We build special welding machines for plants that join small turned steel parts. Several customers now ask for an enclosed four-axis welding cell: one torch on three straight axes, over two stations that turn the work.

1. We expect 12 cells a year. Build cost is to stay under EUR 45,000 with the welding source, and tooling under EUR 3,000 in all.
2. The reference work weighs 1.05 kg: a collar 78 mm across and 12 thick on a 38 mm shaft, 55 long, with a 30 mm shoulder, 10 long, behind the collar. It has a 20 mm pilot at each end, 10 and 8 long. The seam is the corner of collar and shaft, TIG with cold wire, up to 200 A.
3. The torch reaches a box of 1400 x 250 x 160 mm at 200, 150 and 100 mm/s, and may weigh 5 kg. Its tip comes within 0.2 mm of any taught point. Its lean to the work's axis is set between 40 and 60 degrees for each batch.
4. Each station carries 20 kg and turns at 0.3 to 10 rpm with 40 N m, for later fixtures too.
5. To pass customers' doors on a pallet truck: at most 2400 wide, 1650 deep, 2050 high and 1000 kg.
6. Work is loaded standing, with its axis 1000 to 1350 mm above the floor.
7. On site there are 400 V three-phase on a 32 A five-pole socket, air at 6 bar, argon, and two 100 mm extraction hoses.
8. Stops and guards meet EN ISO 13849-1 PL d, wiring EN 60204-1. The weld can be watched safely. A fitter must be able to teach points at the open machine. An open door bears 150 N at its free edge.
9. At the rear we want 15 litres of stowage that lifts out.
10. We saw, weld, cut and fold sheet, mill, turn, rout and assemble. Outside firms cast, mould, extrude, forge, grind, print and coat for us.

The designer's answer:

**One torch over two shafts**

The forces are small and the distances long. The torch may weigh 5 kg and has to find a seam to 0.2 mm across 1400 mm, so stiffness and straight guides matter more than strength. The exception is a torch driven into a station, when the motor's full thrust runs through the frame.

I first try a fixed torch with both stations on a moving table. My two stations in a row take 1852 mm, and the table would travel another 1000, which makes 2852 mm against the 2400 allowed. So the torch moves. A bridge on a front and a rear rail would be stiffest, but the front rail would cross the loading opening. I put one beam at the rear, 730 mm behind the front face, and reach forward with an arm.

That arm twists the beam. With the torch at a seam, the 21 kg that Y moves hang about 0.37 m ahead of it and add 76 N m. A closed 100 x 100 x 5 tube between posts 1480 apart twists 0.082 mrad, or 0.039 mm at a tip 470 mm away. An open channel of that size, even helped by the 17 mm bed plate, would give about 0.46 mm and spend more than the whole tolerance. The tube sags 500 x 1480³ / (48 x 210,000 x 2.76 million) = 0.058 mm under 50 kg at midspan.

Beam, posts, feet and bed are S235, welded and stress-relieved, by a furnace firm still to be found. Only then are the bed's rail seats and ribs milled in one set-up, so weld distortion is cut away. The feet are faced too, and stand on 1 mm shims chosen at assembly, so the screws don't twist the bed.

The deck is 12 mm plate. It takes M8 and M10 threads directly, and sags about 0.16 mm under a 65 kg station in the middle of a bay. At 6 mm it would sag eight times as much. The price is 178 kg.

**What each axis needs**

X runs at 200 mm/s on a 10 mm lead, so the screw turns at 1200 rpm. With 1540 mm between bearings, a 25 mm screw with a root of about 21 is good for 15.1 x 10⁷ x 21 / 1540² = 1340 rpm. A 20 mm screw stops near 1080, so 25 it is. A 0.1 s ramp asks under 1 N m, most of it for the screw itself. The 750 W servo gives 2.39 N m, or 1350 N of thrust. Four blocks on 20 mm rails, 130 apart, carry the arm.

Y and Z share saddles, bearing blocks, nut housings and 16 x 5 screws, which keeps the part count down at twelve cells a year. Their 400 W servos give 1.27 N m, about 1440 N. Z lifts at most 10 kg, or 98 N. A ball screw runs back under that load, so the Z motor has a brake. The moving bases and saddles are 6061 plate, because Y and X carry them.

For the tilt I weigh a sixth servo against a disc locked by two screws. The lean changes only with the batch and the cost aim is tight, so it is set by hand. At 40 degrees the seam needs 137 of the 155 mm that Z can go down from its parked height.

**Turning the work and getting 200 A out again**

A motor and reducer in line with the spindle would add about 200 mm to each station. The row would grow to 2250, and there are 2090 mm between the side sills. So the drive sits beside the spindle: a 400 W servo, 25:1 planetary reducer and 2:1 toothed belt. That gives 1.27 x 50 x 0.9 = 57 N m against 40. Two 30208 tapered rollers take radial load and thrust without play.

A 40 mm air cylinder at 6 bar presses the work into its holder with 754 N. Friction then turns it: 754 x 0.15 x 13.8 mm = 1.6 N m, plenty for a concentric 1 kg part (0.01 N m per mm off centre) and quicker than a chuck. Later fixtures that need the full 40 N m bolt to four M8 threads in the spindle flange.

Welding current would pit the bearings, so it gets its own way out. The bearing cartridge sits in a laminate bush, with its screws in insulating sleeves. A copper slip ring on the spindle's tail feeds a 20 x 40 brush, at 200 A / 8 cm² = 25 A/cm². A laminate disc isolates the tailstock ram.

**Cabinet, hood and leads**

The cabinet is 60 x 60 x 3 tube, sawn, drilled in jigs, welded and powder coated, with folded 1.5 mm panels. Rivet nuts give the thin walls a full thread. Nothing needs a mould or a casting pattern, which suits both the volume and the tooling limit. The left bay holds the controls behind a hinged door that the main switch locks. The right bay holds the welding source, which slides out at the side.

For the hood I compare welded steel with slotted aluminium profile. The profile holds its panes in its own slots, and is sawn, drilled and screwed together without welding. The panes are 5 mm tinted polycarbonate. A pane a metre long grows 2 mm over 30 degrees, and the slots leave 2.5 mm at each edge. The Z motor ends at 1781 mm, which puts the roof at 1840.

The cables for Y and Z run through a carrier behind the beam and up a mast, and those for Z go on through a smaller carrier. The torch lead shares a compartment with the feeder cable, then hangs from the mast's boom.

An open door inhibits the arc, takes the drives' torque, closes the Z brake and dumps the air. Check valves keep the rams where they stand. For teaching, a keyed pendant lets the axes move with the doors open, held under 30 mm/s by the drives, only while its enabling switch is held.

**Assembly and service**

The frame is welded and coated first. Then come shelves, the wired backplate and the deck. Stations are built on the bench and dowelled down. The gantry follows with X, arm, Y and Z, then the hood's posts, panes and doors, and the roof as one unit. A door comes out once its upper pivot pin is drawn. Two screws free a side panel.

**Against the brief**

- Cost and tooling: not costed; parts, hours and jigs must be priced against EUR 45,000 and 3,000 before release. Stock sections, shared Y and Z pieces, hand-set tilt and friction drive serve it. No piece needs a mould or pattern.
- Reach: met as axis strokes, 1400 x 250 x 160. The torch has to be raised to pass the fixtures and the wall between the stations. Both seams lie at least 150 mm inside the X stroke at any lean.
- Speeds and 5 kg: met by calculation, with screws at 1200, 1800 and 1200 rpm.
- Tip within 0.2 mm: to be tested. The deck's give under the gantry's feet and the X screw's growth, 0.15 mm at the left seam per 10 degrees, must be worked out first.
- Lean: met, 40 to 60 degrees.
- Stations: 57 N m is available at the spindle against 40, and 0.3 to 10 rpm needs only 15 to 500 at the motor. The standard holder passes only 1.6 N m, a miss until a chuck on the flange replaces it (the round work has nothing for a driving pin to catch) or the buyer limits the 40 to flange fixtures. Running with a 20 kg fixture is to be tested.
- Size: met, about 2175 over the feet, 1480 deep with buttons and bin, 1840 high, against 2400, 1650 and 2050.
- Mass: my budget is 750 kg, but the pieces add up to nearer 860. Both are under 1000; to be weighed.
- Work axis: met at 1197 mm, within 1000 to 1350.
- Supplies: met, with one 32 A plug, air and argon couplings and two 100 mm spigots. Arc and motors take about 6 kW plus losses; 32 A gives 22.
- PL d and wiring: to be validated, and with them teaching at the open machine by the pendant.
- Watching the weld: the panes' shade is to be tested at 200 A. EN 169 asks for shade 12 there, so the doors need such a filter window, which isn't in the model yet.
- Door: to be tested. A corner sees up to 37 N m, and a screw preloaded to 5 kN holds it closed to 75.
- Stowage: met, about 19.6 litres against 15. It costs 415 mm of depth.
- Weld quality: to be tested on samples.

Two weak spots stay open. Both stations share one hood, so neither can be loaded while the other welds; the buyer must say whether that will do. And the end buffers on Y and Z have only about 3 mm of stroke, so the limit switches must do the stopping. They trip 4 mm ahead; the stop from full speed must be worked out, and longer buffers fitted if it takes more.

design.py (build123d, millimetres) builds the pieces and their assembly, and ends with product, the parts list, where each made piece names the folder of its shop programs. Its other words: bodies: what moves as one, the first standing still; joins: how the copies of a body hold; joints: a tree, each at 0 in the pose drawn; stops: copies that meet at the end of a range; couples: gears, screws, belts and cables; cables: drawn only; order: each copy with the way it comes from, and how far; show: about six seconds of the product at work; yearly: how many are made in a year; spec: the ratings, loads, sizes and flows of such a product; drives: what moves each axis; tools: tool points with their payload; tolerances: datums, sizes and fits that matter, by piece. Part 1 of 5:

FILE: design.py
"""Enclosed four-axis welding cell: a torch on an X-Y-Z gantry serves two turning stations under a tinted hood."""

import math
from collections import defaultdict
from contextlib import contextmanager
from types import SimpleNamespace as Sizes

from build123d import *


RIGHT, LEFT, BACK, FRONT, UP, DOWN = (1, 0, 0), (-1, 0, 0), (0, 1, 0), (0, -1, 0), (0, 0, 1), (0, 0, -1)
BOTH = (-1, 1)

# Screws, by thread: ISO 273 clearance holes, counterbores and ISO 4762 keys
PITCH = {3: 0.5, 4: 0.7, 5: 0.8, 6: 1, 8: 1.25, 10: 1.5, 12: 1.75, 16: 2}
CLEAR = {3: 3.4, 4: 4.5, 5: 5.5, 6: 6.6, 8: 9, 10: 11}
TAP_DRILL = {3: 2.5, 4: 3.3, 5: 4.2, 6: 5, 8: 6.8, 10: 8.5, 12: 10.2, 16: 14}
SINK = {3: 6.5, 4: 7.8, 5: 9.5, 6: 11, 8: 14, 10: 18}
HEAD = {3: 5.5, 4: 7, 5: 8.5, 6: 10, 8: 13, 10: 16}
KEY = {3: 2.5, 4: 3, 5: 4, 6: 5, 8: 6, 10: 8}
BUTTON_HEAD = {4: (7.6, 2.2, 2.5), 5: (9.5, 2.75, 3), 6: (10.5, 3.3, 4)}  # ISO 7380: across, high, key
RIVET_NUT, RIVET_NUT_SLEEVE = {4: (6.1, 9), 5: (7.1, 11), 6: (9.1, 13)}, 4  # hole and length as set; the part without thread
DOWEL, DOWEL_TIGHT, DOWEL_SLIP = (8, 20), 7.97, 8.02
DOWEL_SLOT = 14  # a long piece has one round hole, and a slot of this length for its second dowel
PIN, PIN_TIGHT, PIN_SLIP, PIN_HOLE = (6, 16), 5.97, 6.02, 10  # the small dowels of the gantry, and the depth of their blind holes
PIN_POSITION = 0.03  # the zone that a close dowel hole's axis lies in
SLEEVE, SLEEVE_FLANGE, SLEEVE_HOLE = (8, 9), (12, 1.6), 8.2  # insulates an M6 screw from the piece that it holds
LEAD_IN, GLUE_GAP, PRESS_NUT_HOLE, STUD_HOLE = 0.5, 0.04, 6.4, 6

# Cabinet
WIDTH, DEPTH, FRAME_TOP = 2150, 970, 1005
TUBE, TUBE_WALL, TUBE_CORNER = 60, 3, 5  # wall
LEG_END, FOOT_PLATE, FOOT_PAD, FOOT_THREAD = 52, 20, 85, 16
LOWER_RAIL_TOP = 240
LEG_X = WIDTH / 2 - TUBE / 2
LEG_YS = (TUBE / 2, DEPTH - TUBE / 2)
BAY, SPAN = LEG_X - TUBE, DEPTH - 2 * TUBE
OPENING = FRAME_TOP - TUBE - LOWER_RAIL_TOP
PANEL_Z = LOWER_RAIL_TOP + OPENING / 2
RAIL_HOLE_PITCH, RAIL_HOLES = 100, 21
SKIN, PANEL_FLANGE, PANEL_GAP, PANEL_SCREW_IN, SIDE_RECESS = 1.5, 30, 2, 20, 6
HEAD_GAP, PANEL_PIN, PIN_SLOT = 4, 9, 6  # a panel stands on the lower rail; pins hold its top, so that the welded opening may stray
FRONT_PANEL_SCREWS, SIDE_PANEL_SCREWS, BIN_PANEL_SCREWS = (-380, 0, 380), (-300, 300), (-110, 110)
REAR_PANEL_LAP, REAR_PANEL_SCREWS = 40, (-420, 0, 420)
SHELF, SHELF_LAP, SHELF_SCREWS = 2.5, 26, (-300, 300)
DECK, DECK_INSET, EDGE_SCREW_IN = 12, 32, 46
DECK_TOP = FRAME_TOP + DECK
DECK_SCREWS = (-960, -580, -200, 200, 580, 960)
EARTH_X, DECK_EARTH_Y = -800, 860  # the earth screws of frame and deck
VENT = 4  # lets air out of a closed tube while it is welded
BAY_DOOR_GAP, BAY_DOOR_DEEP, KEEPER, LOCK_X, LOCK_THREAD = 3, 22, (14, 200, 4), 465, 20  # the control bay's door
HINGE, HINGE_YS, HINGE_SCREW_X, HINGE_SCREWS = (30, 50, 6), (-250, 250), 19, (-15, 15)  # a leaf's reach, length and thickness
HINGE_X = (BAY_DOOR_GAP - BAY) / 2

# Bin behind the right bay
BIN_BACK, BIN_TOP, RIM_FRONT, RIM_WIDE = 1385, 573, 1100, 45
BIN_SPAN = BIN_BACK - TUBE - DEPTH
BIN_OPENING = BIN_TOP - TUBE - LOWER_RAIL_TOP
TUB_DEPTH, TUB_GRIP, TUB_GRIP_AT = 130, 16, (300, -16)

# Console
CONSOLE_WIDTH, CONSOLE_DEPTH, CONSOLE_HEIGHT, CONSOLE_SLOPE, CONSOLE_TAB = 456, 70, 101, 50, 46
CONSOLE_SCREWS, BUTTON_XS, BUTTON_HOLE = [k * RAIL_HOLE_PITCH for k in range(-2, 3)], (-180, 0, 180), 22.5
CONSOLE_CABLE_Z, CONSOLE_CABLE_HOLE = 870, 22

# Hood: 30 x 30 profile with 6 mm slots
ROOF = 1840
PROFILE, PROFILE_CORNER, PROFILE_BORE = 30, 2, 5
SLOT, SLOT_LIP, SLOT_WIDE, SLOT_DEEP, SLOT_FLOOR = 6.2, 2.5, 15, 9, 7
POST_X = WIDTH / 2 - PROFILE / 2
POST = ROOF - FRAME_TOP - 2 * PROFILE
HOOD_BAY, HOOD_SPAN = POST_X - PROFILE, DEPTH - 2 * PROFILE
HOOD_SINK, SILL_SINK = 10, 19
SILL_SCREWS, SIDE_SILL_SCREWS = (-850, -250, 250, 850), (-250, 250)
PANE, PANE_IN, GLAZING_STRIP = 5, 6.5, 400  # soft strips fill the rest of the slot and let the panes grow with heat
SPIGOT, SPIGOT_UP, SPIGOT_FLANGE, SPIGOT_CIRCLE = 100, 250, 140, 122  # for the shop's fume extraction
DOOR_GAP, HINGE_GAP, DOOR_SWING = 3, 6.5, 90
DOOR_WIDTH, DOOR_HEIGHT = HOOD_BAY - DOOR_GAP - HINGE_GAP, POST - 2 * DOOR_GAP
STILE, STILE_PITCH = DOOR_HEIGHT - 2 * PROFILE, (DOOR_WIDTH - PROFILE) / 2
PIVOT_X = POST_X - PROFILE - HINGE_GAP
PIVOT, PIVOT_OUT, BUSH, BUSH_DEEP, BUSH_FLANGE = 11, 12, 14, 13, 2.5
HOOD_MIDDLE = FRAME_TOP + PROFILE + POST / 2
DOOR_MIDDLE = HOOD_MIDDLE - DOOR_GAP + BUSH_FLANGE  # a door stands on its lower bush, with 1 mm of play above
STAY, STAY_REACH, STAY_TAB, STAY_SCREWS = 4, 160, (50, 19), (60, 145)
STAY_MAGNET_X = PIVOT_X - STAY_REACH + STAY_TAB[0] / 2  # 100 N on the stay's tab hold the open door with 13 N at its handle
HANDLE_Z, HANDLE_HUB, HANDLE_DROP = 1455, 26, 92
STRIKE, STRIKE_RAMP, STRIKE_SCREWS, LATCH_PLAY = (44, 110, 8), (7.5, 3), (-40, 40), 0.6
TONGUE_Y = PROFILE + STRIKE[2] + LATCH_PLAY
LOCK_GRIP = BAY_DOOR_DEEP + KEEPER[2] + LATCH_PLAY
DOOR_SWITCH_X, DOOR_SWITCH_Y, DOOR_SWITCH_SCREWS = 125, 58, (-34, 34)
DIVIDER, DIVIDER_HIGH, DIVIDER_BACK, DIVIDER_SCREW_X, DIVIDER_SCREWS = 3, 250, 590, 21, (120, 330, 540)
PENDANT, PENDANT_AT, PENDANT_MAGNET, PENDANT_MAGNET_YS = (80, 160, 36), (90, 160), (22, 6), (-50, 50)  # stowed on the divider

# AC servos: square flange, spigot, bolt circle and shaft as sold
SERVO_400 = Sizes(flange=60, spigot=50, circle=70, m=5, shaft=(14, 30), length=100, newton_metres=1.27)
SERVO_400_BRAKED = Sizes(**{**vars(SERVO_400), "length": 125})
SERVO_750 = Sizes(flange=80, spigot=70, circle=90, m=6, shaft=(19, 35), length=125, newton_metres=2.39)
MOTOR_FLANGE, SPIGOT_HIGH = 8, 3

# Linear units, drawn along X with z = 0 on their base. Rails and blocks are HGR15 and HGR20 with HGH-CA blocks,
# nuts DIN 69051, circlips DIN 471 (groove, thickness, groove width); bearings are (bore, outside, width);
# crush is the saddle's room once the nut has met its buffer; a screw's entry is (thread, length, counterbore)
SMALL = Sizes(
    kind="YZ", bearing_names=(7001, 6000), rail=(15, 15), gauge=96, block=(61, 34, 28), block_holes=(26, 26), block_pitch=68,
    saddle=130, half=85, wide=82, relief=30.5, roof=52, floor=62, cover=64, top=70, wing=15, wing_m=6, wing_holes=(-18, 18), sheet=1.5, lip=0,
    centre=31, screw=16, lead=5, nut=(28, 42), nut_flange=(48, 40, 10), nut_circle=38, housing=52, housing_y=20,
    idle=20, idle_bearing=(10, 26, 8), circlip=(9.6, 1, 1.1), fixed=24, bearing=(12, 28, 8), end_half=29, end_y=22, buffer=(20, 28, 6), crush=4,
    cap=(40, 4), cap_circle=38, locknut=(20, 10), journal=10, coupling=(30, 36, 14), motor_plate=(16, 48), motor=SERVO_400, sensor_y=76,
    rail_screw=(4, 16, 5.3), block_screw=(4, 30, 8), housing_screw=(5, 16, 5.5), nut_screw=(5, 20), cap_screw=(4, 12),
    fixed_screw=(5, 50, 9), idle_screw=(5, 50, 23), plate_screw=(6, 50, 24), motor_screw=(5, 20), pinch_screw=(3, 10))
LARGE = Sizes(
    kind="X", bearing_names=(7004, 6004), rail=(20, 17.5), gauge=130, block=(77, 44, 30), block_holes=(36, 32), block_pitch=140,
    saddle=220, half=114, wide=114, relief=42, roof=70, floor=83, cover=86, top=94, wing=16, wing_m=8, wing_holes=(-85, 85), sheet=2, lip=24,
    centre=41, screw=25, lead=10, nut=(40, 85), nut_flange=(62, 48, 12), nut_circle=51, housing=72, housing_y=28,
    idle=24, idle_bearing=(20, 42, 12), circlip=(19, 1.2, 1.3), fixed=34, bearing=(20, 42, 12), end_half=40, end_y=31, buffer=(30, 40, 10), crush=6,
    cap=(54, 5), cap_circle=54, locknut=(30, 14), journal=17, coupling=(40, 56, 22), motor_plate=(20, 62), motor=SERVO_750, sensor_y=100,
    rail_screw=(5, 20, 8.5), block_screw=(5, 50, 8), housing_screw=(6, 20, 6.5), nut_screw=(6, 25), cap_screw=(5, 16),
    fixed_screw=(8, 60, 20), idle_screw=(8, 60, 38), plate_screw=(8, 60, 38), motor_screw=(6, 20), pinch_screw=(4, 12))
RAIL_PITCH, COVER_SCREW_Y, BASE_END = 60, 10, 2
RIB, RIB_PLAY, RIB_SHORT, LUG = 3, 0.03, 20, 8  # two ribs on a base: the rails bear on their outer flanks, the bearing blocks fit between them
SHOULDER, WING_PIN_X = (6, 4), 6  # the saddle's edge for the guide blocks of the master rail, and the dowels in its wings
GUARD_SCREW_IN, GUARD_SCREW_Z, END_GUARD_SCREWS = 70, -7.5, (-64, 64)
SENSOR, SENSOR_SCREWS, SENSOR_GAP = (28, 16, 26), (-8, 8), 2
SWITCH_LEAD, CAP_GAP = 4, 0.4  # a limit switch trips so far before the buffer; the bearing pair stands so far out of its block, for the cap to clamp it
OVERTRAVEL = 5  # from each end of the working stroke to the buffer; the limit switch trips on the way


def unit(name, size, stroke, thick, length=None):
    """Where the parts of a linear unit lie along its base."""
    start, travel = size.idle + size.buffer[2], stroke + 2 * OVERTRAVEL
    fixed = start + travel + size.nut[1] + size.buffer[2]
    plate_at = start + travel + size.saddle + size.crush
    face = plate_at + size.motor_plate[0]
    rail = plate_at - 6
    count = int((rail - 20) // RAIL_PITCH) + 1
    first = (plate_at - (count - 1) * RAIL_PITCH) / 2
    coupling = face - size.motor.shaft[1] + size.coupling[2] - size.coupling[1]
    return Sizes(name=name, size=size, travel=travel, thick=thick, length=length or face, start=start, fixed=fixed, cap=fixed + size.fixed + CAP_GAP,
                 plate=plate_at, face=face, rail=(3, 3 + rail), rail_holes=[first + k * RAIL_PITCH for k in range(count)], coupling=coupling,
                 sensor_y=size.sensor_y, sensors=(start + SWITCH_LEAD, start + travel + size.saddle - SWITCH_LEAD),
                 shim=size.block[2] - SENSOR[2] - SENSOR_GAP)


# Gantry
X_UNIT, Y_UNIT, Z_UNIT = unit("X", LARGE, 1400, 17, 1700), unit("Y", SMALL, 250, 22, 676), unit("Z", SMALL, 160, 15)
X_START, BEAM_Y, BED_TOP, BED_HALF = -994, 730, 1346, 110
BEAM, BEAM_WALL, BEAM_CORNER = 100, 5, 8
GANTRY_POST_XS, GANTRY_FOOT, GANTRY_FOOT_SCREW, GANTRY_SLOT_DEEP = (-880, 600), (180, 18), 72, 12
GANTRY_SHIM = 1  # chosen at each foot, so that the screws don't twist the bed
GANTRY_POST = BED_TOP - X_UNIT.thick - BEAM - DECK_TOP - GANTRY_SHIM - GANTRY_FOOT[1]
TABLE, TABLE_TONGUE = 15, (30, 182)
TABLE_TOP = BED_TOP + LARGE.top + TABLE
Y_START, Y_LEVEL, Z_START = 168, TABLE_TOP + SMALL.half, 1310
ARM_SCREWS, GUSSET, GUSSET_YS, GUSSET_FOOT_SCREWS, GUSSET_ARM_SCREWS = (-85, -25, 25, 85), (85, 160, 15), (-60, 60), (25, 65), (30, 140)
Z_PLATE, Z_PLATE_FRONT, TORCH_PLATE_SCREWS, TORCH_PLATE_PINS, ARM_PINS = 16, 92, (-55, -33, 33, 55), (-44, 44), (-55, 55)
TORCH_PLATE, TILT_PIVOT, TILT_DISC, TILT_SCREW_CIRCLE, TILT_SCREW_ANGLES, TILT_SLOT = 12, (62, -90), (124, 8), 100, (55, 235), 7
TILT_RANGE = (40, 60)  # any steeper, and the nozzle would land on the collar
CLAMP, CLAMP_BORE, CLAMP_SCREWS, CLAMP_SLIT, SLEEVE_SLIT = (66, 42, 40), 32, (24.5, 10), 3, 2.5
FEEDER_AT, FEEDER_SCREWS = (56, 36), (43, 38)
X_CARRIER = Sizes(wide=56, high=35, radius=100, link=56, links=20, separator=6, fixed=-140, y=882)
Y_CARRIER = Sizes(wide=32, high=24, radius=60, link=40, links=9, separator=None, fixed=420, x=-Y_UNIT.thick / 2)
CARRIER_TRAY_SCREWS, Y_TRAY_SCREWS, Y_TRAY_TIES = (-360, 0, 360), (30, 330, 580), (300, 390, 540, 630)
MAST = Sizes(t=4, xs=(-60, 24), foot=8, top=305, boom=(380, 40), knee=44, angle=45, window=(40, 22, 187), screws=(40, 150))

# Torch: slim barrel, stubby nozzle, a wire tube beside it
TORCH_ANGLE, TORCH_REACH, TORCH_BODY, BARREL, NOZZLE = 55, 178, 26, 17, 28
STICK_OUT = 12  # the electrode stands so far out of the nozzle, so that it touches the work first for the lift-arc start
GUIDE_ANGLE, GUIDE_CORNER, GUIDE_OUT, GUIDE_LENGTH, GUIDE_TUBE, GUIDE_BRACKET = 10.5, 30, 16, 185, 7, 4
GUIDE_THREAD, GUIDE_UNIONS, GUIDE_NOSE, GUIDE_SCREWS = 14, (88, 114), (20, 11), (-10, 10)  # the nose by its angle and length

# Stations, drawn along X with the origin on the axis at the seam
SEAM_XS, SPINDLE_Y, CENTRE_HEIGHT = (-560, 440), 260, 180
STATION_PLATE, STATION_SCREWS = 12, [(x, y) for x in (-320, -140, 220) for y in (-86, 86)]
STATION_DOWELS = [(-180, -70), (190, -70)]
STATION_TOP = STATION_PLATE - CENTRE_HEIGHT
HOLDER, HOLDER_FACE, HOLDER_LOCK = 90, -22, -68
COLLAR, WORK_SHAFT, WORK_PILOT, PILOT_LENGTH = (78, 12), (38, 55), 20, 10
SEAT_PLAY, SEAT_LAND, SEAT_RELIEF = 0.15, 1.5, 24  # a hot or cocked pilot can't jam in so short a seat
RAM, RAM_FRONT, RAM_BACK, CENTRE_CUP, CENTRE_RIM = 45, 80, 170, 41, (42, 5)
FIXTURE_BASE, FIXTURE_XS = (150, 100), (-60, 160)
FIXTURE_TOP = STATION_TOP + FIXTURE_BASE[1]
FIXTURE_SCREWS = [(x, y) for x in (-30, 130) for y in (-45, 45)]
REST_X, BACK_BLOCK_AT, FRONT_BLOCK_AT = 31, (-28, 58), (84, -54)
REST, BACK_BLOCK, FRONT_BLOCK = (18, 60, 60), (40, 20, 90), (80, 40, 40)
FRONT_BLOCK_HOLE, FRONT_BLOCK_HOLE_AT = 8, (-22, 14)
COLLAR_REST, REST_DROP = 17, 1  # the trough under the collar, and how far the work lies below the axis
REST_SCREWS, BACK_BLOCK_SCREWS, FRONT_BLOCK_SCREWS = (-21, 21), (-10, 10), (0, 28)
FLANGE, FLANGE_XS, REGISTER, FLANGE_CIRCLE = 125, (-118, -102, -56), 50, 108
SPINDLE, SPINDLE_END, KEY_SIZE, KEY_XS = 40.02, 32, (10, 8, 28), (-97, -277)  # DIN 6885 keys
KEY_DEPTH, HUB_KEYWAY, LOCK_FLAT, SLIP_RING_SINK = 5, (10.04, 19.3), (14, 2), 11
SPINDLE_TAIL, SLIP_RING_GAP, PULLEY_SCREW_X = -312, 0.5, -286  # the slip ring sits on the tail and stays clear of the pulley
SPINDLE_BEARING, SPINDLE_SEAL, PRELOAD_SHIM = (40, 80, 19.75), (40, 55, 7), 0.5  # 30208 and DIN 3760
CUP_ABUTMENT = 70  # the bore of what bears on a 30208's outer ring: its cage needs 69
CARTRIDGE, CARTRIDGE_XS, CARTRIDGE_FLANGE, CARTRIDGE_CIRCLE = 100, (-236, -136), (140, 14), 124
SEAL_COVER, SEAL_SPIGOT, SEAL_CIRCLE, INSULATOR = 10, 4, 90, 3
UPRIGHT_XS, UPRIGHT_YS, UPRIGHT_TOP, UPRIGHT_SCREWS, UPRIGHT_DOWELS = (-240, -220), (-78, 215), 80, (-55, 70, 190), (-20, 150)
BELT_CENTRES, BELT_X, BELT_WIDE, BELT_PITCH, TEETH, REDUCER_RATIO = 153, -270, 20, 8, (24, 48), 25  # HTD 8M
REDUCER, REDUCER_CIRCLE, REDUCER_SPIGOT, REDUCER_PLATE, REDUCER_SLOTS = (80, 100), 70, 60, 8, (35, 54)
REDUCER_SHAFT, REDUCER_KEY = (20, 40), (6, 2.5, 28)  # the key by its width, its height over the shaft and its length
PULLEY_XS, SLIP_RING, BRUSH_POST = (-304, -254), (60, 30), (-334, -288, 74)
BRUSH, BRUSH_BOX = (20, 40), (24, 46)  # IEC 60136 brush, along and across the slip ring, and its holder
BRUSH_X, INDEX_X, BRUSH_SCREWS, POST_FOOT, POST_SCREWS = -319, -296, (-29, 29), (26, 16), (-14, 14)
GUARD, GUARD_SCREWS = (47, 165, 64), (-30, 160)
STROKE, CYLINDER, CYLINDER_X, CYLINDER_SCREWS, GUIDE_RODS = 100, (144, 120, 54), 378, (30, 27), (20, 86)  # drawn back, its plate leaves 26 for a finger
RAM_FLANGE, RAM_SCREWS, RAM_BORE, RAM_INSULATOR, CENTRE_BEARING = (70, 10), (27, 10), 24, 6, (15, 32, 9)
STAND_PLATE, STAND_FOOT, STAND_SCREWS, STAND_SLOT = 12, (190, 176), (55, 72), 44
RESERVE, CYLINDER_SHIM, WORK_LEAD_IN = 2, 1, 2.5  # stroke that is left with the work clamped; the shim is chosen for the centre height
STAND_TOP = -CYLINDER[2] / 2 - CYLINDER_SHIM
STAND_TUBE = STAND_TOP - STATION_TOP - 2 * STAND_PLATE
TRAY, TRAY_AT = (700, 62, 22), (60, 126)

# Cable ways in the deck and the partition (x, y, diameter). A membrane grommet seals each; it has a lane (x, y, diameter) for each lead
STATION_HOLE, GANTRY_HOLE, TORCH_HOLE, DOOR_HOLE, PENDANT_HOLE = (60, 245, 50), (-260, 870, 70), (120, 870, 40), (70, 100, 24), (-70, 135, 24)
BAY_HOLE, RETURN_HOLE, AIR_UNIT_HOLE = (365, 110, 100), (20, 230, 50), (-330, 290, 24)
ONE_LANE, TORCH_LANES = {"lead": (0, 0, 6)}, {"torch": (0, 6, 12), "feeder": (0, -8, 6)}
STATION_LANES = {"motor": (-10, 10, 8), "encoder": (-13, 0, 6), "index": (-8, -10, 4), "reeds": (1, -15, 4), "return": (3, 10, 12), "out": (10, -9, 6), "back": (10, -1, 6)}
RETURN_LANES = {"return": (10, 0, 12), "out": (-9, 6, 6), "back": (-9, -6, 6)}
GANTRY_LANES = {"X motor": (20, -8, 8), "X encoder": (10, -18, 6), "Y motor": (0, -22, 8), "Y encoder": (-12, -19, 6), "Z motor": (0, -9, 8), "Z encoder": (-12, -9, 6),
                "X switches": (-24, -4, 4), "Y switches": (-20, 6, 4), "Z switches": (-10, 8, 4)}
BAY_LEADS = {"source control": 6, "source inhibit": 4, "valves": 6, "source supply": 12, "gas flow": 4, "air unit": 6, "index": 4, "motor": 8,
             "stop": 4, "start": 4, "reeds": 4, "encoder": 6, "door": 6}
BAY_LANES = {name: (17 * (k % 4 - 1.5), 17 * (k // 4 - 1.5), d) for k, (name, d) in enumerate(BAY_LEADS.items())}
CARRIER_LANES = {"Y motor": (-19, 9), "Y encoder": (-19, 19), "Z motor": (-9, 9), "Z encoder": (-9, 19), "Y switches": (0, 9), "Z switches": (0, 19),
                 "feeder": (16, 8), "torch": (16, 22)}  # across and up in the X carrier
WINDOW_LANES = {"Z motor": (-7, 11), "Z encoder": (2, 11), "Z switches": (9, 11), "Y switches": (-2, 19), "Y motor": (5, 19.5), "Y encoder": (14, 19)}  # the same on the arm

# Control gear on the backplate, placed as seen from behind
BACKPLATE, BACKPLATE_Y, BACKPLATE_SCREW_IN, BACKPLATE_SCREWS = (920, FRAME_TOP - LOWER_RAIL_TOP - SHELF, 2), 640, 20, (-350, 0, 350)
DRIVE, DRIVE_Y, DRIVE_XS = (56, 170, 150), 200, (-390, -310, -230, -150, -70)
FILTER, FILTER_AT, BOARD, BOARD_AT, BOARD_HOLES = (60, 170, 70), (390, 200), (132, 80, 1.6), (200, 200), ((-61, -11, 61), (-35, 35))
BOARD_CORNER, BOARD_ROW, BOARD_SUPPLY_X, BOARD_INPUT_X, BOARD_OUTPUT_XS = 2, 32, -47, 24, (-44, -22, 0, 22, 44)
DIN_RAIL, DIN_RAIL_YS, DIN_RAIL_SCREWS = 860, (-50, -260), (-415, 0, 415)
DUCT, DUCT_YS = (860, 40, 40), (70, -170)
GEAR = {  # width, height, depth, and (x, rail) of each
    "Motion controller": ((160, 90, 75), [(-340, 0)]), "Safety controller": ((90, 99, 114), [(-200, 0)]), "Circuit protector": ((72, 90, 80), [(-110, 0)]),
    "Power supply": ((63, 125, 113), [(-30, 0)]), "Control breaker": ((18, 85, 70), [(60, 0)]), "Contactor": ((45, 85, 92), [(130, 0), (190, 0)]),
    "Circuit breaker": ((54, 85, 70), [(280, 0), (350, 0)]), "Terminal strip": ((250, 50, 47), [(-200, 1), (200, 1)])}
ISOLATOR, ISOLATOR_AT, ISOLATOR_SHAFT, KNOB_KEY = (52, 64, 70), (30, 200), 8, (3, 13)
KNOB_AT = (-ISOLATOR_AT[0], FRAME_TOP - BACKPLATE[1] / 2 + ISOLATOR_AT[1] - PANEL_Z)
FAN, FAN_AT, OUTLET_AT, FAN_SCREW_PITCH, FAN_FILTER = (120, 38), (-300, -200), (300, 220), 105, (124, 10)
MAINS_GLAND_AT, PANEL_EARTH_AT, SHELF_EARTH_AT, PLUG, PLUG_AT = (-300, 330), (-400, -60), (-420, 380), (70, 170), (-740, 1120)
SOURCE, SOURCE_AT, SOURCE_SCREWS = (200, 460, 330), (300, 0), [(x, y) for x in (-112, 112) for y in (-180, 180)]
SOCKET_XS, SOCKET_ROWS = (-60, 0, 60), (60, 105)
VALVES_AT, VALVE_SCREWS, VALVE_XS = (300, -330), [(-52, 0), (52, 0)], (-28, 0, 28)
AIR_UNIT, AIR_UNIT_AT, AIR_UNIT_SCREWS, INLETS_AT = (144, 44, 55), (-230, 200), (-85, 85), [(-400, 200), (-400, 260)]

TORCH_AHEAD = Z_PLATE_FRONT + TORCH_PLATE + TILT_DISC[1] + CLAMP[1] / 2
Z_FACE = 2 * SMALL.top + Z_UNIT.thick
CARRIAGE_X, PARKED, LIFT = 320, 60, 160
SLIDE_Y = SPINDLE_Y + TORCH_AHEAD + PARKED
X_NOW = CARRIAGE_X - X_START - X_UNIT.start - LARGE.saddle / 2
Y_NOW = SLIDE_Y - Y_START - Y_UNIT.start - SMALL.saddle / 2


# ---------------------------------------------------------------- features


def face_at(point, way):
    """A plane at a point whose normal is way."""
    return Plane(origin=point, z_dir=way)


def block(xs, ys, zs, mode=Mode.ADD):
    """A box between two values on each axis."""
    with Locations((min(xs), min(ys), min(zs))):
        Box(abs(xs[1] - xs[0]), abs(ys[1] - ys[0]), abs(zs[1] - zs[0]), align=Align.MIN, mode=mode)


def either(half):
    return -half, half


def bosses(points, way, d, height):
    with Locations(*[face_at(p, way) for p in points]):
        Cylinder(d / 2, height, align=(Align.CENTER, Align.CENTER, Align.MIN))


def holes(points, way, d, depth, lead_in=0):
    """Holes into a face that looks along way."""
    with Locations(*[face_at(p, way) for p in points]):
        Cylinder(d / 2, depth, align=(Align.CENTER, Align.CENTER, Align.MAX), mode=Mode.SUBTRACT)
        if lead_in:
            Cone(d / 2, d / 2 + lead_in, lead_in, align=(Align.CENTER, Align.CENTER, Align.MAX), mode=Mode.SUBTRACT)


def counterbored(points, way, m, depth, sink):
    holes(points, way, CLEAR[m], depth)
    holes(points, way, SINK[m], sink)


def blind_tapped(points, way, m, depth):
    """A thread, and three pitches of drilled hole under it."""
    holes(points, way, m, depth)
    holes(points, way, TAP_DRILL[m], depth + 3 * PITCH[m])


def on_circle(diameter, x, count=4, start=45, z=0):
    """Points on a bolt circle round an axis along X."""
    turns = [math.radians(start + k * 360 / count) for k in range(count)]
    return [(x, diameter / 2 * math.cos(a), z + diameter / 2 * math.sin(a)) for a in turns]


def turned(*outline):
    """A body of revolution about X from (x, diameter) corners."""
    with BuildSketch() as half:
        Polygon(*[(x, d / 2) for x, d in outline], align=None)
    revolve(half.sketch, Axis.X)


def prism(plane, corners, length, radius=0, mode=Mode.ADD):
    """An outline on a plane, drawn out along the plane's normal."""
    with BuildSketch(plane) as outline:
        Polygon(*corners, align=None)
        if radius:
            fillet(outline.vertices(), radius)
    extrude(outline.sketch, length, dir=plane.z_dir, mode=mode)


def plate(xs, ys, thickness, radius=3):
    prism(Plane.XY, [(xs[0], ys[0]), (xs[1], ys[0]), (xs[1], ys[1]), (xs[0], ys[1])], thickness, radius)


def slots(points, length, width, depth, angle=0):
    """Slots along X, or at an angle to it, down from the points."""
    with BuildSketch(Plane.XY.offset(points[0][2])) as shape:
        with Locations(*[p[:2] for p in points]):
            SlotCenterToCenter(length, width, rotation=angle)
    extrude(shape.sketch, -depth, mode=Mode.SUBTRACT)


def folded(plane, middle_line, t, width):
    """Sheet bent along a line of corners at an inside radius of one thickness, centred on the plane."""
    with BuildSketch(plane) as section:
        with BuildLine():
            FilletPolyline(*middle_line, radius=1.5 * t)
        trace(line_width=t)
    extrude(section.sketch.clean(), width / 2, dir=plane.z_dir, both=True)


def flange(middle, out, length, t, height):
    """A flange that rises from the edge of a sheet on the XY plane."""
    side = Plane(origin=middle, x_dir=out, z_dir=Vector(out).cross(Vector(UP)))
    folded(side, [(-t, t / 2), (1.5 * t, t / 2), (1.5 * t, height)], t, length)


def tray(length, width, height, t):
    """A sheet on the XY plane with four flanges and relieved corners."""
    x, y = length / 2 - 2 * t, width / 2 - 2 * t
    block(either(x), either(y), (0, t))
    holes([(i * x, j * y, t) for i in BOTH for j in BOTH], UP, 2 * t, t)
    for s in BOTH:
        flange((s * x, 0, 0), (s, 0, 0), 2 * (y - t), t, height)
        flange((0, s * y, 0), (0, s, 0), 2 * (x - t), t, height)


def tube(length, wide=TUBE, high=TUBE, wall=TUBE_WALL, corner=TUBE_CORNER, mitred=False):
    """A hollow section along X, centred. Mitred, its long side is -Y."""
    with BuildSketch(Plane.YZ) as section:
        RectangleRounded(wide, high, corner)
        RectangleRounded(wide - 2 * wall, high - 2 * wall, corner - wall, mode=Mode.SUBTRACT)
    extrude(section.sketch, length / 2, both=True)
    if mitred:
        for s in BOTH:
            split(bisect_by=face_at((s * (length - wide) / 2, 0, 0), (s, 1, 0)), keep=Keep.BOTTOM)


def profile_section():
    edge, run = PROFILE / 2, (SLOT_WIDE - SLOT_FLOOR) / 2
    side = [(edge, SLOT / 2), (edge - SLOT_LIP, SLOT / 2), (edge - SLOT_LIP, SLOT_WIDE / 2),
            (edge - SLOT_DEEP + run, SLOT_WIDE / 2), (edge - SLOT_DEEP, SLOT_FLOOR / 2)]
    with BuildSketch() as section:
        RectangleRounded(PROFILE, PROFILE, PROFILE_CORNER)
        with PolarLocations(0, 4):
            Polygon(*side, *[(x, -y) for x, y in reversed(side)], align=None, mode=Mode.SUBTRACT)
        Circle(PROFILE_BORE / 2, mode=Mode.SUBTRACT)
    return section.sketch


def profile(length, tapped_ends=False):
    """A length of hood profile along X, centred."""
    extrude(Plane.YZ * profile_section(), length / 2, both=True)
    if tapped_ends:
        for s in BOTH:
            holes([(s * length / 2, 0, 0)], (s, 0, 0), 6, 18)


def along(xs, y, z):
    return [(x, y, z) for x in xs]


def sunk(points, way, depth):
    return [Vector(p) - Vector(way) * depth for p in points]


def grid(xs, ys, z):
    return [(x, y, z) for x in xs for y in ys]


# ---------------------------------------------------------------- standard parts


def socket(z, key, depth):
    with BuildSketch(Plane.XY.offset(z)) as hexagon:
        RegularPolygon(key / 2, 6, major_radius=False)
    extrude(hexagon.sketch, -depth, mode=Mode.SUBTRACT)


def hexagon(plane, across, length):
    with BuildSketch(plane) as outline:
        RegularPolygon(across / 2, 6, major_radius=False)
    extrude(outline.sketch, length)


def make_cap_screw(m, length):
    with BuildPart() as screw:
        bosses([(0, 0, 0)], UP, HEAD[m], m)
        bosses([(0, 0, 0)], DOWN, m, length)
        socket(m, KEY[m], 0.55 * m)
    return screw.part


def make_button_screw(m, length):
    across, high, key = BUTTON_HEAD[m]
    with BuildPart() as screw:
        with BuildSketch(Plane.XZ):
            with BuildLine():
                Polyline((0.7 * key, high), (0, high), (0, -length), (m / 2, -length), (m / 2, 0), (across / 2, 0), (across / 2, 0.15 * high))
                RadiusArc((across / 2, 0.15 * high), (0.7 * key, high), -0.65 * across)
            make_face()
        revolve(axis=Axis.Z)
        socket(high, key, 0.6 * high)
    return screw.part


def make_washer(bore, outside, thickness):
    with BuildPart() as washer:
        bosses([(0, 0, 0)], UP, outside, thickness)
        holes([(0, 0, thickness)], UP, bore, thickness)
    return washer.part


def make_thin_nut(m, across, thickness):
    with BuildPart() as nut:
        hexagon(Plane.XY, across, thickness)
        holes([(0, 0, thickness)], UP, m, thickness)
    return nut.part


def make_press_nut_m5():
    with BuildPart() as nut:
        bosses([(0, 0, 0)], UP, 8.7, 3)
        bosses([(0, 0, 0)], DOWN, PRESS_NUT_HOLE + 0.02, 1.8)
        holes([(0, 0, 3)], UP, 5, 4.8)
    return nut.part


def make_rivet_nut(m):
    """Gives a thin wall a full thread."""
    hole, length = RIVET_NUT[m]
    with BuildPart() as nut:
        bosses([(0, 0, 0)], DOWN, hole + 0.02, length)
        holes([(0, 0, 0)], UP, m + 0.4, RIVET_NUT_SLEEVE)
        holes([(0, 0, 0)], UP, m, length)
    return nut.part


def make_lock_nut_m4():
    with BuildPart() as nut:
        hexagon(Plane.XY, 7, 3.2)
        bosses([(0, 0, 3.2)], UP, 6.2, 1.8)
        holes([(0, 0, 5)], UP, 4, 5)
    return nut.part


def make_earth_stud():
    """Its head is clinched in flush with the sheet."""
    with BuildPart() as stud:
        bosses([(0, 0, 0)], UP, STUD_HOLE, 16)
        chamfer(stud.edges().sort_by(Axis.Z)[-1], 0.6)
    return stud.part


def make_earth_lug():
    with BuildPart() as lug:
        bosses([(0, 0, 0)], UP, 11, 1)
        block((0, 12), either(3), (0, 1))
        bosses([(12, 0, 3)], RIGHT, 6, 8)
        block((11, 13), either(2), (0, 2))
        holes([(0, 0, 1)], UP, 6.5, 1)
    return lug.part


def make_dowel(d, length):
    with BuildPart() as pin:
        bosses([(0, 0, 0)], UP, d, length)
        chamfer(pin.edges().filter_by(GeomType.CIRCLE), 0.6)
    return pin.part


def make_insulating_sleeve():
    with BuildPart() as sleeve:
        bosses([(0, 0, 0)], UP, *SLEEVE_FLANGE)
        bosses([(0, 0, 0)], DOWN, *SLEEVE)
        holes([(0, 0, SLEEVE_FLANGE[1])], UP, 6.2, SLEEVE_FLANGE[1] + SLEEVE[1])
    return sleeve.part


# ---------------------------------------------------------------- cabinet

FACE = TUBE / 2
LEG = FRAME_TOP - TUBE - LEG_END - FOOT_PLATE
BIN_LEG = BIN_TOP - TUBE - LEG_END - FOOT_PLATE
STUB_LEG = LOWER_RAIL_TOP - TUBE - LEG_END - FOOT_PLATE
BAY_XS = either(LEG_X / 2)
SILL_Y, EDGE_Y, PANEL_Y = PROFILE / 2 - FACE, EDGE_SCREW_IN - FACE, PANEL_SCREW_IN - FACE
UNDER_HOOD = (6, along(SILL_SCREWS, SILL_Y, FACE) + along(DECK_SCREWS, EDGE_Y, FACE), UP)
UNDER_SHELF = (6, along(SHELF_SCREWS, EDGE_Y, FACE), UP)
HINGE_SCREW_YS = [y + k for y in HINGE_YS for k in HINGE_SCREWS]
RIVET_NUTS = {  # thread, places and face
    "Front rail": [UNDER_HOOD, (5, along(CONSOLE_SCREWS, -FACE, 0), FRONT), (5, along([bay + x for bay in BAY_XS for x in FRONT_PANEL_SCREWS], PANEL_Y, -FACE), DOWN)],
    "Rear rail": [UNDER_HOOD, (5, along([x - BAY_XS[1] for x in REAR_PANEL_SCREWS], -FACE, 0), FRONT), (6, [(-EARTH_X, 0, -FACE)], DOWN)],
    "Cross rail": [(5, along(SIDE_PANEL_SCREWS, 0, -FACE), DOWN)],
    "End rail": [(6, along(SIDE_SILL_SCREWS, SILL_Y, FACE), UP), (5, along(SIDE_PANEL_SCREWS, SIDE_RECESS + PANEL_Y, -FACE), DOWN)],
    "Lower front rail": [(m, along([bay + x for bay in BAY_XS for x in xs], y, FACE), UP) for m, xs, y in ((6, SHELF_SCREWS, EDGE_Y), (5, FRONT_PANEL_SCREWS, PANEL_Y))],
    "Lower door rail": [UNDER_SHELF],
    "Lower rear rail": [UNDER_SHELF, (5, along(REAR_PANEL_SCREWS, -FACE, 0), FRONT)],
    "Bin top rail": [(5, along([x - FACE for x in BIN_PANEL_SCREWS], 0, -FACE), DOWN)],
    "Bin lower rail": [(5, along(BIN_PANEL_SCREWS, 0, FACE), UP)],
    "Bin cross rail": [(5, along(FRONT_PANEL_SCREWS, 0, FACE), UP)],
    "Control shelf": [(6, along(BACKPLATE_SCREWS, BACKPLATE_Y - BACKPLATE_SCREW_IN - DEPTH / 2, SHELF), UP)],
    "Source shelf": [(m, [(at[0] + x, at[1] + y, SHELF) for x, y in points], UP)
                     for m, at, points in ((6, SOURCE_AT, SOURCE_SCREWS), (4, VALVES_AT, VALVE_SCREWS))],
    "Hinge leg": [(5, along([PANEL_Z + y - LEG_END - FOOT_PLATE - LEG / 2 for y in HINGE_SCREW_YS], FACE, HINGE_SCREW_X - HINGE_X - LEG_X / 2), BACK)],
    "Control bay door": [(5, grid([HINGE_X + HINGE_SCREW_X], HINGE_SCREW_YS, 0), DOWN)],
    "Side panel": [(5, along(SIDE_PANEL_SCREWS, (HEAD_GAP - OPENING) / 2, PANEL_SCREW_IN), FRONT)],
    "Source bay panel": [(5, along([AIR_UNIT_AT[0] + x for x in AIR_UNIT_SCREWS], AIR_UNIT_AT[1], 0), DOWN)]}


def rivet_nut_holes(name, wall=TUBE_WALL):
    for m, points, way in RIVET_NUTS[name]:
        holes(points, way, RIVET_NUT[m][0], wall)


def make_front_rail():
    row = [(k - RAIL_HOLES // 2) * RAIL_HOLE_PITCH for k in range(RAIL_HOLES)]
    with BuildPart() as rail:
        tube(WIDTH, mitred=True)
        rivet_nut_holes("Front rail")
        holes(along([x for x in row if x not in CONSOLE_SCREWS], -FACE, 0), FRONT, CLEAR[5], TUBE_WALL)
    return rail.part


def make_rear_rail():
    with BuildPart() as rail:
        tube(WIDTH, mitred=True)
        rivet_nut_holes("Rear rail")
    return rail.part


def make_end_rail():
    with BuildPart() as rail:
        tube(DEPTH, mitred=True)
        rivet_nut_holes("End rail")
    return rail.part


def make_cross_rail():
    with BuildPart() as rail:
        tube(SPAN)
        rivet_nut_holes("Cross rail")
    return rail.part


def make_lower_end_rail():
    """The side panel's screws pass through the lower wall and bear on the upper one."""
    with BuildPart() as rail:
        tube(SPAN)
        holes(along(SIDE_PANEL_SCREWS, SIDE_RECESS + PANEL_Y, FACE), UP, CLEAR[6], TUBE_WALL)
        holes(along(SIDE_PANEL_SCREWS, SIDE_RECESS + PANEL_Y, -FACE), DOWN, SINK[6], TUBE_WALL)
    return rail.part


def make_lower_front_rail():
    """Runs through from corner leg to corner leg."""
    with BuildPart() as rail:
        tube(WIDTH - 2 * TUBE)
        rivet_nut_holes("Lower front rail")
    return rail.part


def make_lower_door_rail():
    with BuildPart() as rail:
        tube(BAY)
        rivet_nut_holes("Lower door rail")
    return rail.part


def make_lower_rear_rail():
    with BuildPart() as rail:
        tube(BAY)
        rivet_nut_holes("Lower rear rail")
    return rail.part


def make_leg():
    with BuildPart() as leg:
        tube(LEG)
    return leg.part


def make_hinge_leg():
    with BuildPart() as leg:
        tube(LEG)
        rivet_nut_holes("Hinge leg")
    return leg.part


def make_console_leg():
    """Stands between the front rails."""
    with BuildPart() as leg:
        tube(OPENING)
        holes([(CONSOLE_CABLE_Z - PANEL_Z, -FACE, 0)], FRONT, CONSOLE_CABLE_HOLE, TUBE)
    return leg.part


def make_stub_leg():
    with BuildPart() as leg:
        tube(STUB_LEG)
    return leg.part


def make_foot_plate():
    with BuildPart() as pad:
        plate(either(FACE), either(FACE), FOOT_PLATE, TUBE_CORNER)
        holes([(0, 0, FOOT_PLATE)], UP, FOOT_THREAD, FOOT_PLATE)
    return pad.part


def make_levelling_foot():
    with BuildPart() as foot:
        with BuildSketch(Plane.XZ):
            Polygon((0, 0), (FOOT_PAD / 2, 0), (FOOT_PAD / 2, 5), (FOOT_PAD / 2 - 3, 8), (14, 14), (11, 18), (0, 18), align=None)
        revolve(axis=Axis.Z)
        hexagon(Plane.XY.offset(18), 19, 8)
        bosses([(0, 0, 26)], UP, FOOT_THREAD, 74)
    return foot.part


def make_bin_leg():
    with BuildPart() as leg:
        tube(BIN_LEG)
    return leg.part


def make_bin_top_rail():
    """Reaches from the cabinet's leg over the bin's leg."""
    with BuildPart() as rail:
        tube(BIN_SPAN + TUBE)
        rivet_nut_holes("Bin top rail")
    return rail.part


def make_bin_lower_rail():
    with BuildPart() as rail:
        tube(BIN_SPAN)
        rivet_nut_holes("Bin lower rail")
    return rail.part


def make_bin_cross_rail():
    with BuildPart() as rail:
        tube(BAY)
        rivet_nut_holes("Bin cross rail")
    return rail.part


def make_bin_rail_cap():
    with BuildPart() as cap:
        plate(either(FACE - 1), either(FACE - 1), 2, TUBE_CORNER)
    return cap.part


def make_rim_rail():
    with BuildPart() as rail:
        tube(LEG_X + TUBE, wide=RIM_WIDE, mitred=True)
        holes([(0, RIM_WIDE / 2, 0)], BACK, VENT + 0.5, TUBE_WALL)
    return rail.part


def make_rim_end():
    with BuildPart() as rail:
        tube(BIN_BACK - RIM_FRONT, wide=RIM_WIDE, mitred=True)
    return rail.part


def panel_fixings(opening, screws, screw_in, hole=CLEAR[5] + 1):
    """Slots for the pins in the upper flange, and holes for the screws in the lower one."""
    y = (opening - HEAD_GAP) / 2
    with BuildSketch(Plane.XZ.offset(-y)) as shape:
        with Locations(*[(x, screw_in) for x in screws]):
            SlotCenterToCenter(PIN_SLOT, CLEAR[5])
    extrude(shape.sketch, SKIN, dir=FRONT, mode=Mode.SUBTRACT)
    holes(along(screws, -y, screw_in), FRONT, hole, SKIN)


def panel(width, opening, screws, screw_in=PANEL_SCREW_IN, **fixings):
    """A folded panel, face down, with its top toward +Y."""
    tray(width - 2 * PANEL_GAP, opening - HEAD_GAP, screw_in + PANEL_FLANGE - PANEL_SCREW_IN, SKIN)
    panel_fixings(opening, screws, screw_in, **fixings)


def make_front_panel():
    with BuildPart() as sheet:
        panel(BAY, OPENING, FRONT_PANEL_SCREWS)
    return sheet.part


def make_side_panel():
    """The way to the welding source: with two screws out from under the rail, its foot swings out and it comes off its pins."""
    with BuildPart() as sheet:
        panel(SPAN, OPENING, SIDE_PANEL_SCREWS, hole=RIVET_NUT[5][0])
    return sheet.part


def make_partition():
    """Parts the control gear from source, air and gas."""
    y, deep = (OPENING - HEAD_GAP - SKIN) / 2, FACE + PANEL_FLANGE - PANEL_SCREW_IN
    with BuildPart() as sheet:
        folded(Plane.YZ, [(-y, deep), (-y, SKIN / 2), (y, SKIN / 2), (y, deep)], SKIN, SPAN - 2 * PANEL_GAP)
        panel_fixings(OPENING, SIDE_PANEL_SCREWS, FACE)
        for i, j, d in (BAY_HOLE, RETURN_HOLE):
            holes([(i, j, SKIN)], UP, d, SKIN)
    return sheet.part


def make_bin_side_panel():
    with BuildPart() as sheet:
        panel(BIN_SPAN, BIN_OPENING, BIN_PANEL_SCREWS, FACE)
    return sheet.part


def make_bin_rear_panel():
    with BuildPart() as sheet:
        panel(BAY, BIN_OPENING, FRONT_PANEL_SCREWS, FACE)
    return sheet.part


def make_control_bay_door():
    """Hinged at its left edge. The main switch's knob lets it open only at off."""
    with BuildPart() as sheet:
        tray(BAY - 2 * BAY_DOOR_GAP, OPENING - 2 * BAY_DOOR_GAP, BAY_DOOR_DEEP, SKIN)
        rivet_nut_holes("Control bay door", SKIN)
        for at in (FAN_AT, OUTLET_AT):
            holes([(*at, SKIN)], UP, FAN[0] - 6, SKIN)
            holes(fan_screws(SKIN, at), UP, CLEAR[4], SKIN)
        holes([(*KNOB_AT, SKIN)], UP, BUTTON_HOLE, SKIN)
        block([KNOB_AT[0] + x for x in either(KNOB_KEY[0] / 2 + 0.2)], (KNOB_AT[1], KNOB_AT[1] + KNOB_KEY[1] + 0.5), (0, SKIN), Mode.SUBTRACT)
        holes([(LOCK_X, 0, SKIN)], UP, LOCK_THREAD + 0.5, SKIN)
        holes([(*PANEL_EARTH_AT, SKIN)], UP, STUD_HOLE, SKIN)
    return sheet.part


def make_door_keeper():
    """The control bay's door shuts against it, and the lock's tongue turns behind it."""
    with BuildPart() as keeper:
        block((-KEEPER[0], 0), either(KEEPER[1] / 2), (0, KEEPER[2]))
    return keeper.part


def make_hinge_leaf(s):
    """On the underside of the XY plane, with the pin along Y. s is -1 for the fixed leaf, which has the pin."""
    (reach, length, t), knuckle = HINGE, 11
    spans = [(-length / 2, -12), (12, length / 2)] if s < 0 else [either(11.9)]
    with BuildPart() as leaf:
        block((s * 7, s * reach), either(length / 2), (-t, 0))
        for start, end in spans:
            block((0, s * 7), (start, end), (-t, -1))
            bosses([(0, start, -t)], BACK, knuckle, end - start)
        if s < 0:
            bosses([(0, -length / 2, -t)], BACK, 6, length)
        else:
            holes([(0, length / 2, -t)], BACK, 6.1, length)
        for d, depth in ((CLEAR[5], t), (10, t / 2)):
            holes(grid([s * HINGE_SCREW_X], HINGE_SCREWS, -t), DOWN, d, depth)
    return leaf.part


def make_lock_housing():
    """The fixed part of a quarter-turn lock, along X from the door's face inward."""
    with BuildPart() as housing:
        turned((-4, 8.1), (-4, 28), (0, 28), (0, LOCK_THREAD), (LOCK_GRIP - 0.1, LOCK_THREAD), (LOCK_GRIP - 0.1, 8.1))
    return housing.part


def tongue_seat(x):
    block((x, x + 2.8), either(2.8), either(2.8))
    holes([(x + 2.8, 0, 0)], RIGHT, 4, 12)


def make_lock_spindle():
    with BuildPart() as spindle:
        turned((-6, 0), (-6, 14), (-4.1, 14), (-4.1, 8), (LOCK_GRIP, 8), (LOCK_GRIP, 0))
        block((-13, -6), either(4), either(4))  # for the cabinet key
        tongue_seat(LOCK_GRIP)
    return spindle.part


def make_source_bay_panel():
    """A fixed wall that laps the rear rails above and below, with its side flanges between the legs."""
    x = BAY / 2 - PANEL_GAP - 2 * SKIN
    with BuildPart() as sheet:
        block(either(x), either(OPENING / 2 - 4), (0, SKIN))
        plate(either(x - 10), either(OPENING / 2 + REAR_PANEL_LAP), SKIN)
        for s in BOTH:
            flange((s * x, 0, 0), (s, 0, 0), OPENING - 8, SKIN, 20)
        holes(grid(REAR_PANEL_SCREWS, either(OPENING / 2 + FACE), SKIN), UP, CLEAR[5] + 1, SKIN)
        slots(grid((-300, -180), range(-280, -150, 16), SKIN) + grid((180, 300), range(150, 280, 16), SKIN), 90, 6, SKIN)
        holes([(*at, SKIN) for at in INLETS_AT], UP, 16.5, SKIN)
        holes([(*AIR_UNIT_HOLE[:2], SKIN)], UP, AIR_UNIT_HOLE[2], SKIN)
        rivet_nut_holes("Source bay panel", SKIN)
    return sheet.part


def shelf():
    x, y = BAY / 2 - PANEL_GAP - 2 * SHELF, SPAN / 2 + SHELF_LAP
    block(either(x), either(y), (0, SHELF))
    for s in BOTH:
        flange((s * x, 0, 0), (s, 0, 0), 2 * y, SHELF, 35)
    holes(grid(SHELF_SCREWS, either(DEPTH / 2 - EDGE_SCREW_IN), SHELF), UP, CLEAR[6], SHELF)


def make_control_shelf():
    with BuildPart() as sheet:
        shelf()
        rivet_nut_holes("Control shelf", SHELF)
        holes([(*SHELF_EARTH_AT, SHELF)], UP, STUD_HOLE, SHELF)
        holes([(*MAINS_GLAND_AT, SHELF)], UP, 25.5, SHELF)
    return sheet.part


def make_source_shelf():
    with BuildPart() as sheet:
        shelf()
        rivet_nut_holes("Source shelf", SHELF)
    return sheet.part


TUB = (BAY - 6, BIN_BACK - RIM_FRONT - 2 * TUBE - 6)

def make_tub():
    """A trough that hangs by its lips on the bin's cross rails."""
    y, lip = TUB[1] / 2 - SKIN / 2, TUB[1] / 2 + 16
    with BuildPart() as trough:
        folded(Plane.YZ, [(-lip, SKIN / 2), (-y, SKIN / 2), (-y, -TUB_DEPTH), (y, -TUB_DEPTH), (y, SKIN / 2), (lip, SKIN / 2)], SKIN, TUB[0] - 2 * SKIN)
    return trough.part


def make_tub_end():
    with BuildPart() as end:
        plate(either(TUB[1] / 2), (-TUB_DEPTH - SKIN / 2, 0), SKIN, 2 * SKIN)
    return end.part


def make_tub_grip():
    """A tube across the tub, to lift it by."""
    half = TUB[1] / 2 - SKIN
    with BuildPart() as grip:
        turned((-half, TUB_GRIP - 2 * SKIN), (-half, TUB_GRIP), (half, TUB_GRIP), (half, TUB_GRIP - 2 * SKIN))
        holes([(0, 0, -TUB_GRIP / 2)], DOWN, VENT - 0.5, TUB_GRIP / 2)
    return grip.part


def console_line():
    """The console's middle line in (y, z), from the lower edge of the front rail."""
    y = SKIN / 2 - CONSOLE_DEPTH
    return [(-SKIN / 2, CONSOLE_TAB), (-SKIN / 2, 0), (y + CONSOLE_SLOPE, 0), (y, -CONSOLE_SLOPE), (y, -CONSOLE_HEIGHT), (-2, -CONSOLE_HEIGHT)]


def console_face():
    """The middle of the sloping face, looking out."""
    middle = Plane(origin=(0, SKIN / 2 - CONSOLE_DEPTH + CONSOLE_SLOPE / 2, -CONSOLE_SLOPE / 2), x_dir=RIGHT, z_dir=(0, -1, 1))
    return middle.offset(SKIN / 2)


def make_console():
    with BuildPart() as sheet:
        folded(Plane.YZ, console_line(), SKIN, CONSOLE_WIDTH - 2 * SKIN)
        holes(along(CONSOLE_SCREWS, -SKIN, FACE), FRONT, CLEAR[5], SKIN)
        holes([console_face().from_local_coords((x, 0, 0)) for x in BUTTON_XS], console_face().z_dir, BUTTON_HOLE, SKIN)
    return sheet.part


def make_console_end():
    low, bevel = -CONSOLE_HEIGHT - SKIN / 2, SKIN / 2 * math.tan(math.radians(22.5))
    knee = SKIN / 2 - CONSOLE_DEPTH + CONSOLE_SLOPE - bevel
    with BuildPart() as end:
        prism(Plane.XY, [(-0.5, SKIN / 2), (knee, SKIN / 2), (-CONSOLE_DEPTH, bevel - CONSOLE_SLOPE), (-CONSOLE_DEPTH, low), (-0.5, low)], SKIN, 2 * SKIN)
    return end.part


def make_start_button():
    """IEC 60947 22 mm head."""
    with BuildPart() as head:
        bosses([(0, 0, 0)], UP, 32, 8)
        bosses([(0, 0, 8)], UP, 26, 6)
        fillet(head.edges().filter_by(GeomType.CIRCLE).sort_by(Axis.Z)[-1], 3)
        bosses([(0, 0, 0)], DOWN, 22, 14)
    return head.part


def make_stop_button():
    with BuildPart() as head:
        bosses([(0, 0, 0)], UP, 30, 9)
        bosses([(0, 0, 9)], UP, 20, 13)
        bosses([(0, 0, 22)], UP, 29, 12)
        fillet(head.edges().filter_by(GeomType.CIRCLE).sort_by(Axis.Z)[-1], 3)
        bosses([(0, 0, 0)], DOWN, 22, 14)
    return head.part


def make_contact_block():
    """The collar behind a 22 mm head, with its contacts."""
    with BuildPart() as collar:
        bosses([(0, 0, 0)], DOWN, 29, 16)
        block(either(19), either(9), (-36, -16))
        holes([(0, 0, 0)], UP, 22, 14)
        holes(along(either(12), 0, -36), DOWN, 5, 4)
    return collar.part


# ---------------------------------------------------------------- hood

EDGE = PROFILE / 2
POST_XS = (-POST_X, 0, POST_X)


def long_rail(sill, pivots):
    """A front or rear rail, drawn with its outer face up: the posts are screwed through it."""
    profile(WIDTH)
    counterbored(along(POST_XS, 0, EDGE), UP, 6, PROFILE, HOOD_SINK)
    if sill:
        counterbored(along(SILL_SCREWS, 0, -EDGE), DOWN, 6, PROFILE, SILL_SINK)
    else:
        holes(along(POST_XS, -EDGE, 0), FRONT, 5.5, PROFILE)  # for the key that tightens the roof bars
    if pivots and not sill:
        holes(along(either(PIVOT_X), 0, -EDGE), DOWN, BUSH - 0.02, PROFILE)  # a door's upper pin comes out through here, and the door then lifts off
    elif pivots:
        depth, drill = BUSH_DEEP + 3, (BUSH - 0.5) / 2
        holes(along(either(PIVOT_X), 0, -EDGE), DOWN, BUSH - 0.02, depth)
        with Locations(*along(either(PIVOT_X), 0, depth - EDGE)):
            Cone(drill, 0, 0.6 * drill, align=(Align.CENTER, Align.CENTER, Align.MIN), mode=Mode.SUBTRACT)  # the drill's point


def make_front_sill():
    with BuildPart() as rail:
        long_rail(sill=True, pivots=True)
    return rail.part


def make_rear_sill():
    with BuildPart() as rail:
        long_rail(sill=True, pivots=False)
    return rail.part


def make_front_head_rail():
    with BuildPart() as rail:
        long_rail(sill=False, pivots=True)
    return rail.part


def make_rear_head_rail():
    with BuildPart() as rail:
        long_rail(sill=False, pivots=False)
    return rail.part


def make_side_sill():
    with BuildPart() as rail:
        profile(HOOD_SPAN)
        counterbored([(0, 0, EDGE)], UP, 6, PROFILE, HOOD_SINK)
        counterbored(along(SIDE_SILL_SCREWS, 0, -EDGE), DOWN, 6, PROFILE, SILL_SINK)
    return rail.part


def make_side_head_rail():
    with BuildPart() as rail:
        profile(HOOD_SPAN, tapped_ends=True)
        counterbored([(0, 0, EDGE)], UP, 6, PROFILE, HOOD_SINK)
    return rail.part


def make_roof_bar():
    with BuildPart() as bar:
        profile(HOOD_SPAN, tapped_ends=True)
    return bar.part


def make_post():
    with BuildPart() as post:
        profile(POST, tapped_ends=True)
    return post.part


def make_door_rail():
    with BuildPart() as rail:
        profile(DOOR_WIDTH)
        counterbored(along((-STILE_PITCH, 0, STILE_PITCH), 0, EDGE), UP, 6, PROFILE, HOOD_SINK)
    return rail.part


def make_door_stile():
    with BuildPart() as stile:
        profile(STILE, tapped_ends=True)
    return stile.part


def make_lock_stile():
    with BuildPart() as stile:
        profile(STILE, tapped_ends=True)
        holes([(HANDLE_Z - DOOR_MIDDLE, -EDGE, 0)], FRONT, 10.2, PROFILE)
    return stile.part


CLEAR_OPENING = {"Door pane": (STILE_PITCH - PROFILE, STILE), "Side pane": ((HOOD_SPAN - PROFILE) / 2, POST), "Rear pane": (HOOD_BAY, POST), "Roof pane": (HOOD_BAY, HOOD_SPAN)}


def pane(name):
    plate(*[either(clear / 2 + PANE_IN) for clear in CLEAR_OPENING[name]], PANE, 2)


def spigot_points(z, y=0):
    return [(i, y + j, z) for _, i, j in on_circle(SPIGOT_CIRCLE, 0)]


def make_door_pane():
    with BuildPart() as sheet:
        pane("Door pane")
    return sheet.part


def make_side_pane():
    with BuildPart() as sheet:
        Box(*[clear + 2 * PANE_IN for clear in CLEAR_OPENING["Side pane"]], PANE, align=(Align.CENTER, Align.CENTER, Align.MIN))
        chamfer(sheet.edges().filter_by(Axis.Z), 2 * PANE_IN + 2)  # the corners clear the long rails
    return sheet.part


def make_rear_pane():
    with BuildPart() as sheet:
        pane("Rear pane")
        holes([(0, SPIGOT_UP, PANE)], UP, SPIGOT - 3, PANE)
        holes(spigot_points(PANE, SPIGOT_UP), UP, CLEAR[5], PANE)
    return sheet.part


def make_roof_pane():
    with BuildPart() as sheet:
        pane("Roof pane")
    return sheet.part


def make_glazing_strip():
    """Along Y, with x = 0 at the pane's edge."""
    with BuildPart() as strip:
        block((-PANE_IN, SLOT_DEEP - PANE_IN), either(GLAZING_STRIP / 2), either(SLOT / 2 - 0.02))
        block((-PANE_IN, 0), either(GLAZING_STRIP / 2), either(PANE / 2 - 0.02), Mode.SUBTRACT)
    return strip.part


def make_fume_spigot():
    with BuildPart() as spigot:
        bosses([(0, 0, 0)], DOWN, SPIGOT_FLANGE, 1)
        bosses([(0, 0, 0)], DOWN, SPIGOT - 1, 45)
        holes([(0, 0, 0)], UP, SPIGOT - 3, 45)
        holes(spigot_points(0), UP, CLEAR[4], 1)
    return spigot.part


def make_pivot_pin():
    """Stands in the counterbore at the door's corner, under the corner's screw."""
    length, across = HOOD_SINK + PIVOT_OUT, PIVOT - 0.06
    with BuildPart() as pin:
        turned((0, CLEAR[6]), (0, across), (length - LEAD_IN, across), (length, across - 2 * LEAD_IN), (length, CLEAR[6]))
    return pin.part


def make_pivot_bush():
    end = BUSH_FLANGE + BUSH_DEEP
    with BuildPart() as bush:
        turned((0, PIVOT + 1), (0, 22), (BUSH_FLANGE, 22), (BUSH_FLANGE, BUSH + 0.03), (end - LEAD_IN, BUSH + 0.03), (end, BUSH - 0.5), (end, PIVOT), (LEAD_IN, PIVOT))
    return bush.part


def make_door_stay(s):
    """Swings out over the sill until its tab meets the sill's inner face. s is -1 for the left door; the origin is on the pivot."""
    t, (wide, deep) = STAY, STAY_TAB
    near, side, corner = EDGE + 2 * t, EDGE - t, STAY_SCREWS[0]
    with BuildPart() as stay:
        prism(Plane.XY, [(-s * STAY_REACH, near), (s * side, near), (s * side, STAY_REACH), (-s * corner, STAY_REACH), (-s * STAY_REACH, corner)], t)
        flange((s * (side - STAY_REACH) / 2, near, 0), FRONT, STAY_REACH + side, t, PROFILE - 2)
        flange((s * side, STAY_REACH - wide / 2, 0), (s, 0, 0), wide, t, -deep)
        holes(along([-s * x for x in STAY_SCREWS], EDGE, EDGE), FRONT, CLEAR[5], t)
    return stay.part
